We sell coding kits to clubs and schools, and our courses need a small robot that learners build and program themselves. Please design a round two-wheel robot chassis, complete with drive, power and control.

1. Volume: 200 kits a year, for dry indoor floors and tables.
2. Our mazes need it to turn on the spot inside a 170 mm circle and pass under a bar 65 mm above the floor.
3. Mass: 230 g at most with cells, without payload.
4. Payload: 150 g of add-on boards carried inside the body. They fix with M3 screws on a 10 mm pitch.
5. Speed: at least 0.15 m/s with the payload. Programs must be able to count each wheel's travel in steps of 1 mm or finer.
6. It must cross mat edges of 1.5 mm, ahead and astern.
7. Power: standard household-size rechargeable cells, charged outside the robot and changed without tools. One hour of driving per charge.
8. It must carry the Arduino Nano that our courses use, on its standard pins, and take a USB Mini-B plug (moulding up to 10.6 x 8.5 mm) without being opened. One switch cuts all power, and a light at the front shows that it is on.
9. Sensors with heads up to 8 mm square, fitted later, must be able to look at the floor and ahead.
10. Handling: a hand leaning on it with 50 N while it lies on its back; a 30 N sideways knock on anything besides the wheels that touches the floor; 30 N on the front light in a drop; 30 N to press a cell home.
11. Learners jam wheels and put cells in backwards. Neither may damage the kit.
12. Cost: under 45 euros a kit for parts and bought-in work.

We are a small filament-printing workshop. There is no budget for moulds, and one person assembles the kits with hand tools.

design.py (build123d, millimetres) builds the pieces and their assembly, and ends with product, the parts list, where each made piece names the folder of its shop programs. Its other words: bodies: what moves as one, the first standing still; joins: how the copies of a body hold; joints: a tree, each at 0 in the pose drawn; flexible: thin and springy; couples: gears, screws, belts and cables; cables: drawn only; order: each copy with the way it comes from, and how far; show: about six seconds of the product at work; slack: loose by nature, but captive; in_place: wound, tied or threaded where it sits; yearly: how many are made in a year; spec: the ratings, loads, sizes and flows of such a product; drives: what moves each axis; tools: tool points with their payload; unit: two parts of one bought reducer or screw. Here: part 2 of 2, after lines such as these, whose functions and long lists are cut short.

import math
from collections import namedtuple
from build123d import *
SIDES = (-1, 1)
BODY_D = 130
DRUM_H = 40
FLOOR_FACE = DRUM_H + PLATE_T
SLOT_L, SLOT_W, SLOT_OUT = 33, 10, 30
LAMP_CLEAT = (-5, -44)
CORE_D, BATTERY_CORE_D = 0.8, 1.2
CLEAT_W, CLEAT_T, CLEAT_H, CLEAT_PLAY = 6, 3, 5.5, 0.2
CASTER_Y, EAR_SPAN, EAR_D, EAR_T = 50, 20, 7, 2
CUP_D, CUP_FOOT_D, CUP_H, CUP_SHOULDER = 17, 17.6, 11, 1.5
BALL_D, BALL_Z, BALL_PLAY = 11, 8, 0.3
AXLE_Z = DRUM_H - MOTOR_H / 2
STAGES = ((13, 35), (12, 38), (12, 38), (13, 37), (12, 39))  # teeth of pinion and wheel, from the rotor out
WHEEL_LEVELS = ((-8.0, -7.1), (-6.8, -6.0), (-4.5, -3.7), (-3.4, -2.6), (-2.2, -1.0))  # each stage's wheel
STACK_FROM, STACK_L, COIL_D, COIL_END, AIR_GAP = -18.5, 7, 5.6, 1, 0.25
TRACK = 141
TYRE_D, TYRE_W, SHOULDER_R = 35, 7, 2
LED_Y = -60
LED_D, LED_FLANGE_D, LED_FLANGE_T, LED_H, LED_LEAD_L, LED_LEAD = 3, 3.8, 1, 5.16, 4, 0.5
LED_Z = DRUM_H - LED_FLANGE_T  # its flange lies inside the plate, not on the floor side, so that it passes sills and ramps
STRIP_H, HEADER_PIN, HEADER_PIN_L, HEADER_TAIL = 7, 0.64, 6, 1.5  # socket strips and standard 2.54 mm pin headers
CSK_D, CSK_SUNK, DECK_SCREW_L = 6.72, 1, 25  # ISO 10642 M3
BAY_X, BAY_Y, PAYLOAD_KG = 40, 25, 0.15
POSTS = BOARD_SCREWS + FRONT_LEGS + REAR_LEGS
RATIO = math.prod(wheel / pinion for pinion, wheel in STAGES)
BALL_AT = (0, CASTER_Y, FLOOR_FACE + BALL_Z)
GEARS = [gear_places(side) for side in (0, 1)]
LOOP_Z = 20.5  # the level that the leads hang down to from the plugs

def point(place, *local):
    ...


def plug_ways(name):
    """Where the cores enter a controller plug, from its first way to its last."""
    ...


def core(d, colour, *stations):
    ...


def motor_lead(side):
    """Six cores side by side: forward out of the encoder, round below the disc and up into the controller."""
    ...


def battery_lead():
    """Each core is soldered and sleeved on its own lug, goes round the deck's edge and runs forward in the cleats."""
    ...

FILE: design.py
def lamp_lead():
    """A finished lead with its plug: two cores, soldered and sleeved on the lamp's legs, pressed into the cleat and led past the front slot."""
    cores = []
    for k, end in enumerate(plug_ways("lamp")):
        s, (x, y), cleat_z = SIDES[k], LAMP_CLEAT, DRUM_H - CLEAT_H / 2
        cores.append(core(CORE_D, ("red", "black")[k],
                          ((s * (LED_D - LED_LEAD) / 2, LED_Y, LED_Z - LED_LEAD_L), (0, 0, -1)),
                          ((s - 1, LED_Y + 4, AXLE_Z - 4), (-0.4, 1, 0)),
                          *(((x + s * CORE_D / 2, y + mouth * CLEAT_T / 2, cleat_z), (0, 1, 0)) for mouth in SIDES),
                          ((x - 7 + s * 0.4, y + 7 + s * 0.4, AXLE_Z + s * 0.4), (-1, 0.6, -0.25)),
                          ((end[0] + s, -SLOT_OUT, AXLE_Z - 3), (-0.2, 1, -0.8)),
                          ((end[0] + s * 0.5, end[1] - 5.5, LOOP_Z - s), (0, 1, 0)),
                          (end, (0, 0, 1))))
    return cores


# ---------------------------------------------------------------- product

GEARMOTOR = f"N20 gearmotor 5 V 1.1 W with {RATIO:.0f}:1 spur gearbox and Hall encoder"
WHEEL = "robot wheel 35 x 7 with tyre, for a 3 mm D shaft"
HOLDER = "battery holder 4 x AAA with spring contacts"
TIE = "cable tie 2.5 x 100, nylon"
HANDS = ("left", "right")
TRAIN = ("Motor rotor", "First gear", "Second gear", "Third gear", "Fourth gear", "Output shaft")
TRAIN_JOINTS = ("rotor", "first gear", "second gear", "third gear", "fourth gear", "wheel")
TIES = (("Cable tie-1", "Outer left cable tie-1"), ("Cable tie-2", "Cable tie-3"))


def copies(piece, count, first=1):
    return [f"{piece}-{k}" for k in range(first, first + count)]


def gearmotor(n):
    single = TRAIN + ("Gearbox frame", "Motor can", "End cap", "Rotor winding", "Magnet disc", "Encoder board", "Encoder socket")
    return [f"{piece}-{n}" for piece in single] + [c for piece in ("Gear pin", "Field magnet", "Brush") for c in copies(piece, 2, 2 * n - 1)]


def put(names, way, travel):
    return {"put": names if isinstance(names, list) else [names], "from": way, "travel": travel}


FLOOR_SIDE, OPEN_SIDE = [0, 0, 1], [0, 0, -1]
SOLDERED = ["Power switch-1", *copies("Socket strip", 2), *copies("Motor socket", 2), "Two-way socket-1", "Lamp socket-1"]

product = {
    "name": "Round two-wheel robot chassis",
    "yearly": 200,
    "pieces": {
        "Plate": {"folder": "plate", "material": "PETG", "finish": "#e6cc0a plastic"},
        "Drum": {"folder": "drum", "material": "PETG", "finish": "#e6cc0a plastic"},
        "Caster cup": {"folder": "caster_cup", "material": "PETG", "finish": "#1c1c66 plastic"},
        "Battery deck": {"folder": "battery_deck", "material": "PETG", "finish": "#e6cc0a plastic"},
        "Controller board": {"folder": "controller_board", "material": "FR4", "finish": "green plastic"},
        "Ball": {"bought": "BALL 11", "finish": "chrome"},
        "Plate screw": {"bought": "TAPPING 2.9x13", "finish": "zinc steel"},
        # The M3 screws are set with a threadlocker for plastics
        "Caster screw": {"bought": "ISO7045 M3x10", "finish": "zinc steel"},
        "Caster nut": {"bought": "ISO4032 M3", "finish": "zinc steel"},
        "Board screw": {"bought": "ISO7045 M3x6", "finish": "zinc steel"},
        "Deck screw": {"bought": f"ISO10642 M3x{DECK_SCREW_L}", "finish": "zinc steel"},
        "Holder screw": {"bought": "TAPPING 2.2x6.5", "finish": "zinc steel"},
        "Insert": {"bought": "INSERT M3x4"},
        "Lamp": {"bought": "LED 3", "finish": "clear"},
        "Cell": {"bought": "NiMH cell AAA (HR03), 1.2 V 1000 mAh", "material": "steel", "finish": "#2f7d3a paint", "grams": 13},
        "Gearbox frame": {"bought": GEARMOTOR, "material": "brass", "finish": "brass", "grams": 2.0},
        "Gear pin": {"bought": GEARMOTOR, "material": "steel", "finish": "steel", "grams": 0.03},
        **{gear: {"bought": GEARMOTOR, "material": "steel", "finish": "steel", "grams": 0.12} for gear in TRAIN[1:5]},
        "Output shaft": {"bought": GEARMOTOR, "material": "steel", "finish": "steel", "grams": 0.7},
        "Motor can": {"bought": GEARMOTOR, "material": "steel", "finish": "zinc steel", "grams": 1.9},
        "Field magnet": {"bought": GEARMOTOR, "material": "ferrite", "finish": "dark grey plastic", "grams": 0.8},
        "End cap": {"bought": GEARMOTOR, "material": "PA6", "finish": "black plastic", "grams": 0.3},
        "Brush": {"bought": GEARMOTOR, "material": "phosphor bronze", "finish": "brass", "grams": 0.03},
        "Motor rotor": {"bought": GEARMOTOR, "material": "steel", "finish": "steel", "grams": 1.3},
        "Rotor winding": {"bought": GEARMOTOR, "material": "copper", "finish": "copper", "grams": 1.1},
        "Magnet disc": {"bought": GEARMOTOR, "material": "ferrite", "finish": "black plastic", "grams": 0.3},
        "Encoder board": {"bought": GEARMOTOR, "material": "FR4", "finish": "black plastic", "grams": 0.5},
        "Encoder socket": {"bought": GEARMOTOR, "material": "PA6", "finish": "#e8e0c8 plastic", "grams": 0.2},
        "Encoder plug": {"bought": "JST SH plug, 6 ways, 1 A", "material": "PA6", "finish": "white plastic", "grams": 0.1},
        "Wheel hub": {"bought": WHEEL, "material": "ABS", "finish": "#eeeae0 plastic", "grams": 1.5},
        "Tyre": {"bought": WHEEL, "material": "rubber", "finish": "black rubber", "grams": 1.7},
        **{tie_name: {"bought": TIE, "material": "PA6", "finish": "#e4dfb8 plastic", "grams": 0.2, "flexible": True} for tie_name in ("Cable tie", "Outer left cable tie")},
        "Arduino Nano": {"bought": "Arduino Nano v3 module, 5 V", "material": "FR4", "finish": "#1a4f9c plastic", "grams": 6},
        "Socket strip": {"bought": f"socket strip 1 x 15, 2.54 mm pitch, {STRIP_H} mm high, 3 A", "material": "PA6", "finish": "black plastic", "grams": 0.9},
        "Power switch": {"bought": "slide switch 28 V 6 A, 4.7 mm pins", "material": "PA6", "finish": "black plastic", "grams": 1.8},
        "Motor socket": {"bought": "JST PH socket B6B-PH-K, 2 A", "material": "PA6", "finish": "#e8e0c8 plastic", "grams": 0.4},
        "Motor plug": {"bought": "JST PH plug PHR-6, 2 A", "material": "PA6", "finish": "white plastic", "grams": 0.3},
        "Two-way socket": {"bought": "JST PH socket B2B-PH-K, 2 A", "material": "PA6", "finish": "#e8e0c8 plastic", "grams": 0.2},
        "Two-way plug": {"bought": "JST PH plug PHR-2, 2 A", "material": "PA6", "finish": "white plastic", "grams": 0.1},
        "Lamp socket": {"bought": "JST ZH socket B2B-ZR, 1 A", "material": "PA6", "finish": "#e8e0c8 plastic", "grams": 0.1},
        "Lamp plug": {"bought": "JST ZH plug ZHR-2, 1 A", "material": "PA6", "finish": "white plastic", "grams": 0.05},
        "Cell holder": {"bought": HOLDER, "material": "PP", "finish": "black plastic", "grams": 8},
        "Link contact": {"bought": HOLDER, "material": "spring steel", "finish": "nickel", "grams": 0.5, "flexible": True},
        "Plus contact": {"bought": HOLDER, "material": "spring steel", "finish": "nickel", "grams": 0.2},
        "Minus contact": {"bought": HOLDER, "material": "spring steel", "finish": "nickel", "grams": 0.3, "flexible": True},
    },
    "bodies": {
        "chassis": ["Plate-1"],
        **{f"{hand} wheel": [f"Output shaft-{n}", f"Wheel hub-{n}", f"Tyre-{n}"] for n, hand in enumerate(HANDS, 1)},
        **{f"{hand} rotor": [f"Motor rotor-{n}", f"Rotor winding-{n}", f"Magnet disc-{n}"] for n, hand in enumerate(HANDS, 1)},
        **{f"{hand} {gear.lower()}": [f"{gear}-{n}"] for n, hand in enumerate(HANDS, 1) for gear in TRAIN[1:5]},
        "ball": ["Ball-1"],
    },
    "joins": [
        *[[name, "Plate-1", "press"] for name in copies("Insert", len(POSTS))],  # knurled and melted in, not pressed cold
        ["Lamp-1", "Plate-1", "press"],  # by thumb, up to its flange; with the drum off, it pushes out again
        *[[name, held, "tie"] for n in (1, 2) for name in TIES[n - 1] for held in (f"Motor can-{n}", "Plate-1")],
        *[[f"Wheel hub-{n}", f"Output shaft-{n}", "press"] for n in (1, 2)],
        *[[name, "Controller board-1", "solder"] for name in SOLDERED],
        # Plugs and the Nano hold by their contact springs and friction locks, and pull out by hand
        *[[f"{kind} plug-{n}", f"{kind} socket-{n}", "press"] for kind in ("Encoder", "Motor") for n in (1, 2)],
        *[[f"{kind} plug-1", f"{kind} socket-1", "press"] for kind in ("Two-way", "Lamp")],
        *[["Arduino Nano-1", name, "press"] for name in copies("Socket strip", 2)],
        *[[name, "Cell holder-1", "snap"] for name in copies("Cell", 4)],
        ["Ball-1", "Caster cup-1", "snap"],  # it snaps past the jaws, then turns freely behind them
    ],
    "joints": [
        *[{"name": f"{hand} {name}", "type": "hinge", "on": "chassis", "moves": f"{hand} {name}", "at": point(place, 0, 0, level), "axis": [1, 0, 0]}
          for hand, train in zip(HANDS, GEARS)
          for name, place, level in reversed(list(zip(TRAIN_JOINTS, train, (STACK_FROM, *(low for low, _ in WHEEL_LEVELS[:4]), 0))))],
        {"name": "caster", "type": "ball", "on": "chassis", "moves": "ball", "at": BALL_AT, "axis": [1, 0, 0], "slack": True},
    ],
    "couples": [
        {"follows": f"{hand} {TRAIN_JOINTS[k]}", "drive": f"{hand} {TRAIN_JOINTS[k + 1]}", "ratio": -wheel / pinion,
         "between": [f"{TRAIN[k]}-{n}", f"{TRAIN[k + 1]}-{n}"], "unit": True}
        for n, hand in enumerate(HANDS, 1) for k, (pinion, wheel) in reversed(list(enumerate(STAGES)))
    ],
    # 120 rpm free, 0.22 m/s. The 2.6 ohm winding takes 0.12 A free, 0.36 A rated and would take 1.9 A for 0.33 N m at stall.
    # The bridge chops at 0.47 A: that is the peak torque, over three times what the tyres grip, and 0.56 W in a jammed motor.
    "drives": [{"joint": f"{hand} wheel", "by": [f"Motor can-{n}", f"Motor rotor-{n}"], "rated": 0.054, "peak": 0.064, "speed": 720, "brake": False}
               for n, hand in enumerate(HANDS, 1)],
    "tools": [{"on": "Plate-1", "at": [s * BAY_X, BAY_Y, DRUM_H], "payload_kg": PAYLOAD_KG / 2} for s in SIDES],  # 150 g in all
    # Rails
    #   VM, 4.8 V, 0.83 A at rated load and 1.1 A at most: four AAA NiMH cells > battery lead > J1 > 1.5 A resettable fuse > power switch.
    #       The cells give 4.5 Wh at that load, and are charged outside the robot. Nearly empty, they hold 3.7 V in a start.
    #       The switch is the stop: it cuts both bridges and the logic. Reversed cells trip the fuse through D2.
    #   VIN, 7.8 V, 60 mA: stepped up from VM by U2, so that the logic outlasts tired cells and the motors' starting dips.
    #   +5V, 60 mA: the Nano's regulator, from VIN; it supplies both encoders, the lamp and the sensor socket J5.
    # Loads
    #   Left motor, 0.47 A at most: DRV8833 bridge B > J2 ways 1 and 2 > left lead. Its encoder: ways 3 to 6, to D10 and D11.
    #   Right motor, 0.47 A at most: DRV8833 bridge A > J3 ways 1 and 2 > right lead. Its encoder: ways 3 to 6, to D2 and D4.
    #   Power lamp, 4 mA: +5V > 470 ohm > J4 > lamp lead. J4 is the only ZH socket, so that lamp and cells can't be swapped.
    "cables": [*motor_lead(0), *motor_lead(1), *battery_lead(), *lamp_lead()],
    "order": [
        {"put": ["Plate-1"]},
        put(copies("Insert", len(POSTS)), OPEN_SIDE, 10),
        {"group": "caster", "steps": [{"put": ["Caster cup-1"]}, put("Ball-1", FLOOR_SIDE, 15)]},
        put("@caster", FLOOR_SIDE, 10),
        put(copies("Caster screw", 2), FLOOR_SIDE, 25),
        put(copies("Caster nut", 2), OPEN_SIDE, 12),
        put("Lamp-1", OPEN_SIDE, 10),
        # The wheels are pressed on at the bench, so that the cradles don't bear that force
        {"group": "left drive", "steps": [{"put": gearmotor(1)}, put(["Wheel hub-1", "Tyre-1"], [-1, 0, 0], 15)]},
        {"group": "right drive", "steps": [{"put": gearmotor(2)}, put(["Wheel hub-2", "Tyre-2"], [1, 0, 0], 15)]},
        put("@left drive", OPEN_SIDE, 25),
        put("@right drive", OPEN_SIDE, 25),
        {"put": [*TIES[0], *TIES[1]], "in_place": "tied"},
        put(copies("Encoder plug", 2), [0, -1, 0], 60),
        {"group": "controller", "steps": [{"put": ["Controller board-1"]}, put(SOLDERED, OPEN_SIDE, 10)]},
        put("@controller", OPEN_SIDE, 20),
        put(copies("Board screw", 2), OPEN_SIDE, 20),
        put(["Arduino Nano-1", *copies("Motor plug", 2), "Lamp plug-1"], OPEN_SIDE, 15),
        put("Battery deck-1", OPEN_SIDE, 20),
        put(copies("Deck screw", 4), OPEN_SIDE, 30),
        put(["Cell holder-1", *copies("Link contact", 3), "Plus contact-1", "Minus contact-1"], OPEN_SIDE, 10),
        put(copies("Holder screw", 2), OPEN_SIDE, 20),
        put("Two-way plug-1", OPEN_SIDE, 30),
        put("Drum-1", OPEN_SIDE, 45),
        put(copies("Plate screw", 4), FLOOR_SIDE, 20),
        put(copies("Cell", 4), OPEN_SIDE, 20),
    ],
    "show": [
        {"light": True, "seconds": 0.4},
        *[{"move": {"left wheel": left, "right wheel": right, "caster.turn": (left + right) / 2 * TYRE_D / BALL_D}, "seconds": seconds}
          for left, right, seconds in ((540, 540, 1.6), (900, 180, 1.2), (1080, 720, 1.4), (630, 270, 1.4))],
    ],
    "spec": {"size": [TRACK + TYRE_W, BODY_D, BALL_AT[2] + BALL_D / 2], "grams": 205, "volts": 4.8, "watts": 4, "run_hours": 1,
             "loads": [{"on": "Plate-1", "newtons": 50, "way": [0, 0, -1], "at": [0, 0, FLOOR_FACE]},  # a hand leans on it
                       {"on": "Caster cup-1", "newtons": 30, "way": [1, 0, 0], "at": [-CUP_D / 2, CASTER_Y, BALL_AT[2]]},  # it strikes a sill
                       {"on": "Lamp-1", "newtons": 30, "way": [0, 0, -1]},  # it is dropped on its nose
                       {"on": "Cell holder-1", "newtons": 30, "way": [0, 0, 1]}]},  # a cell is pushed home
}
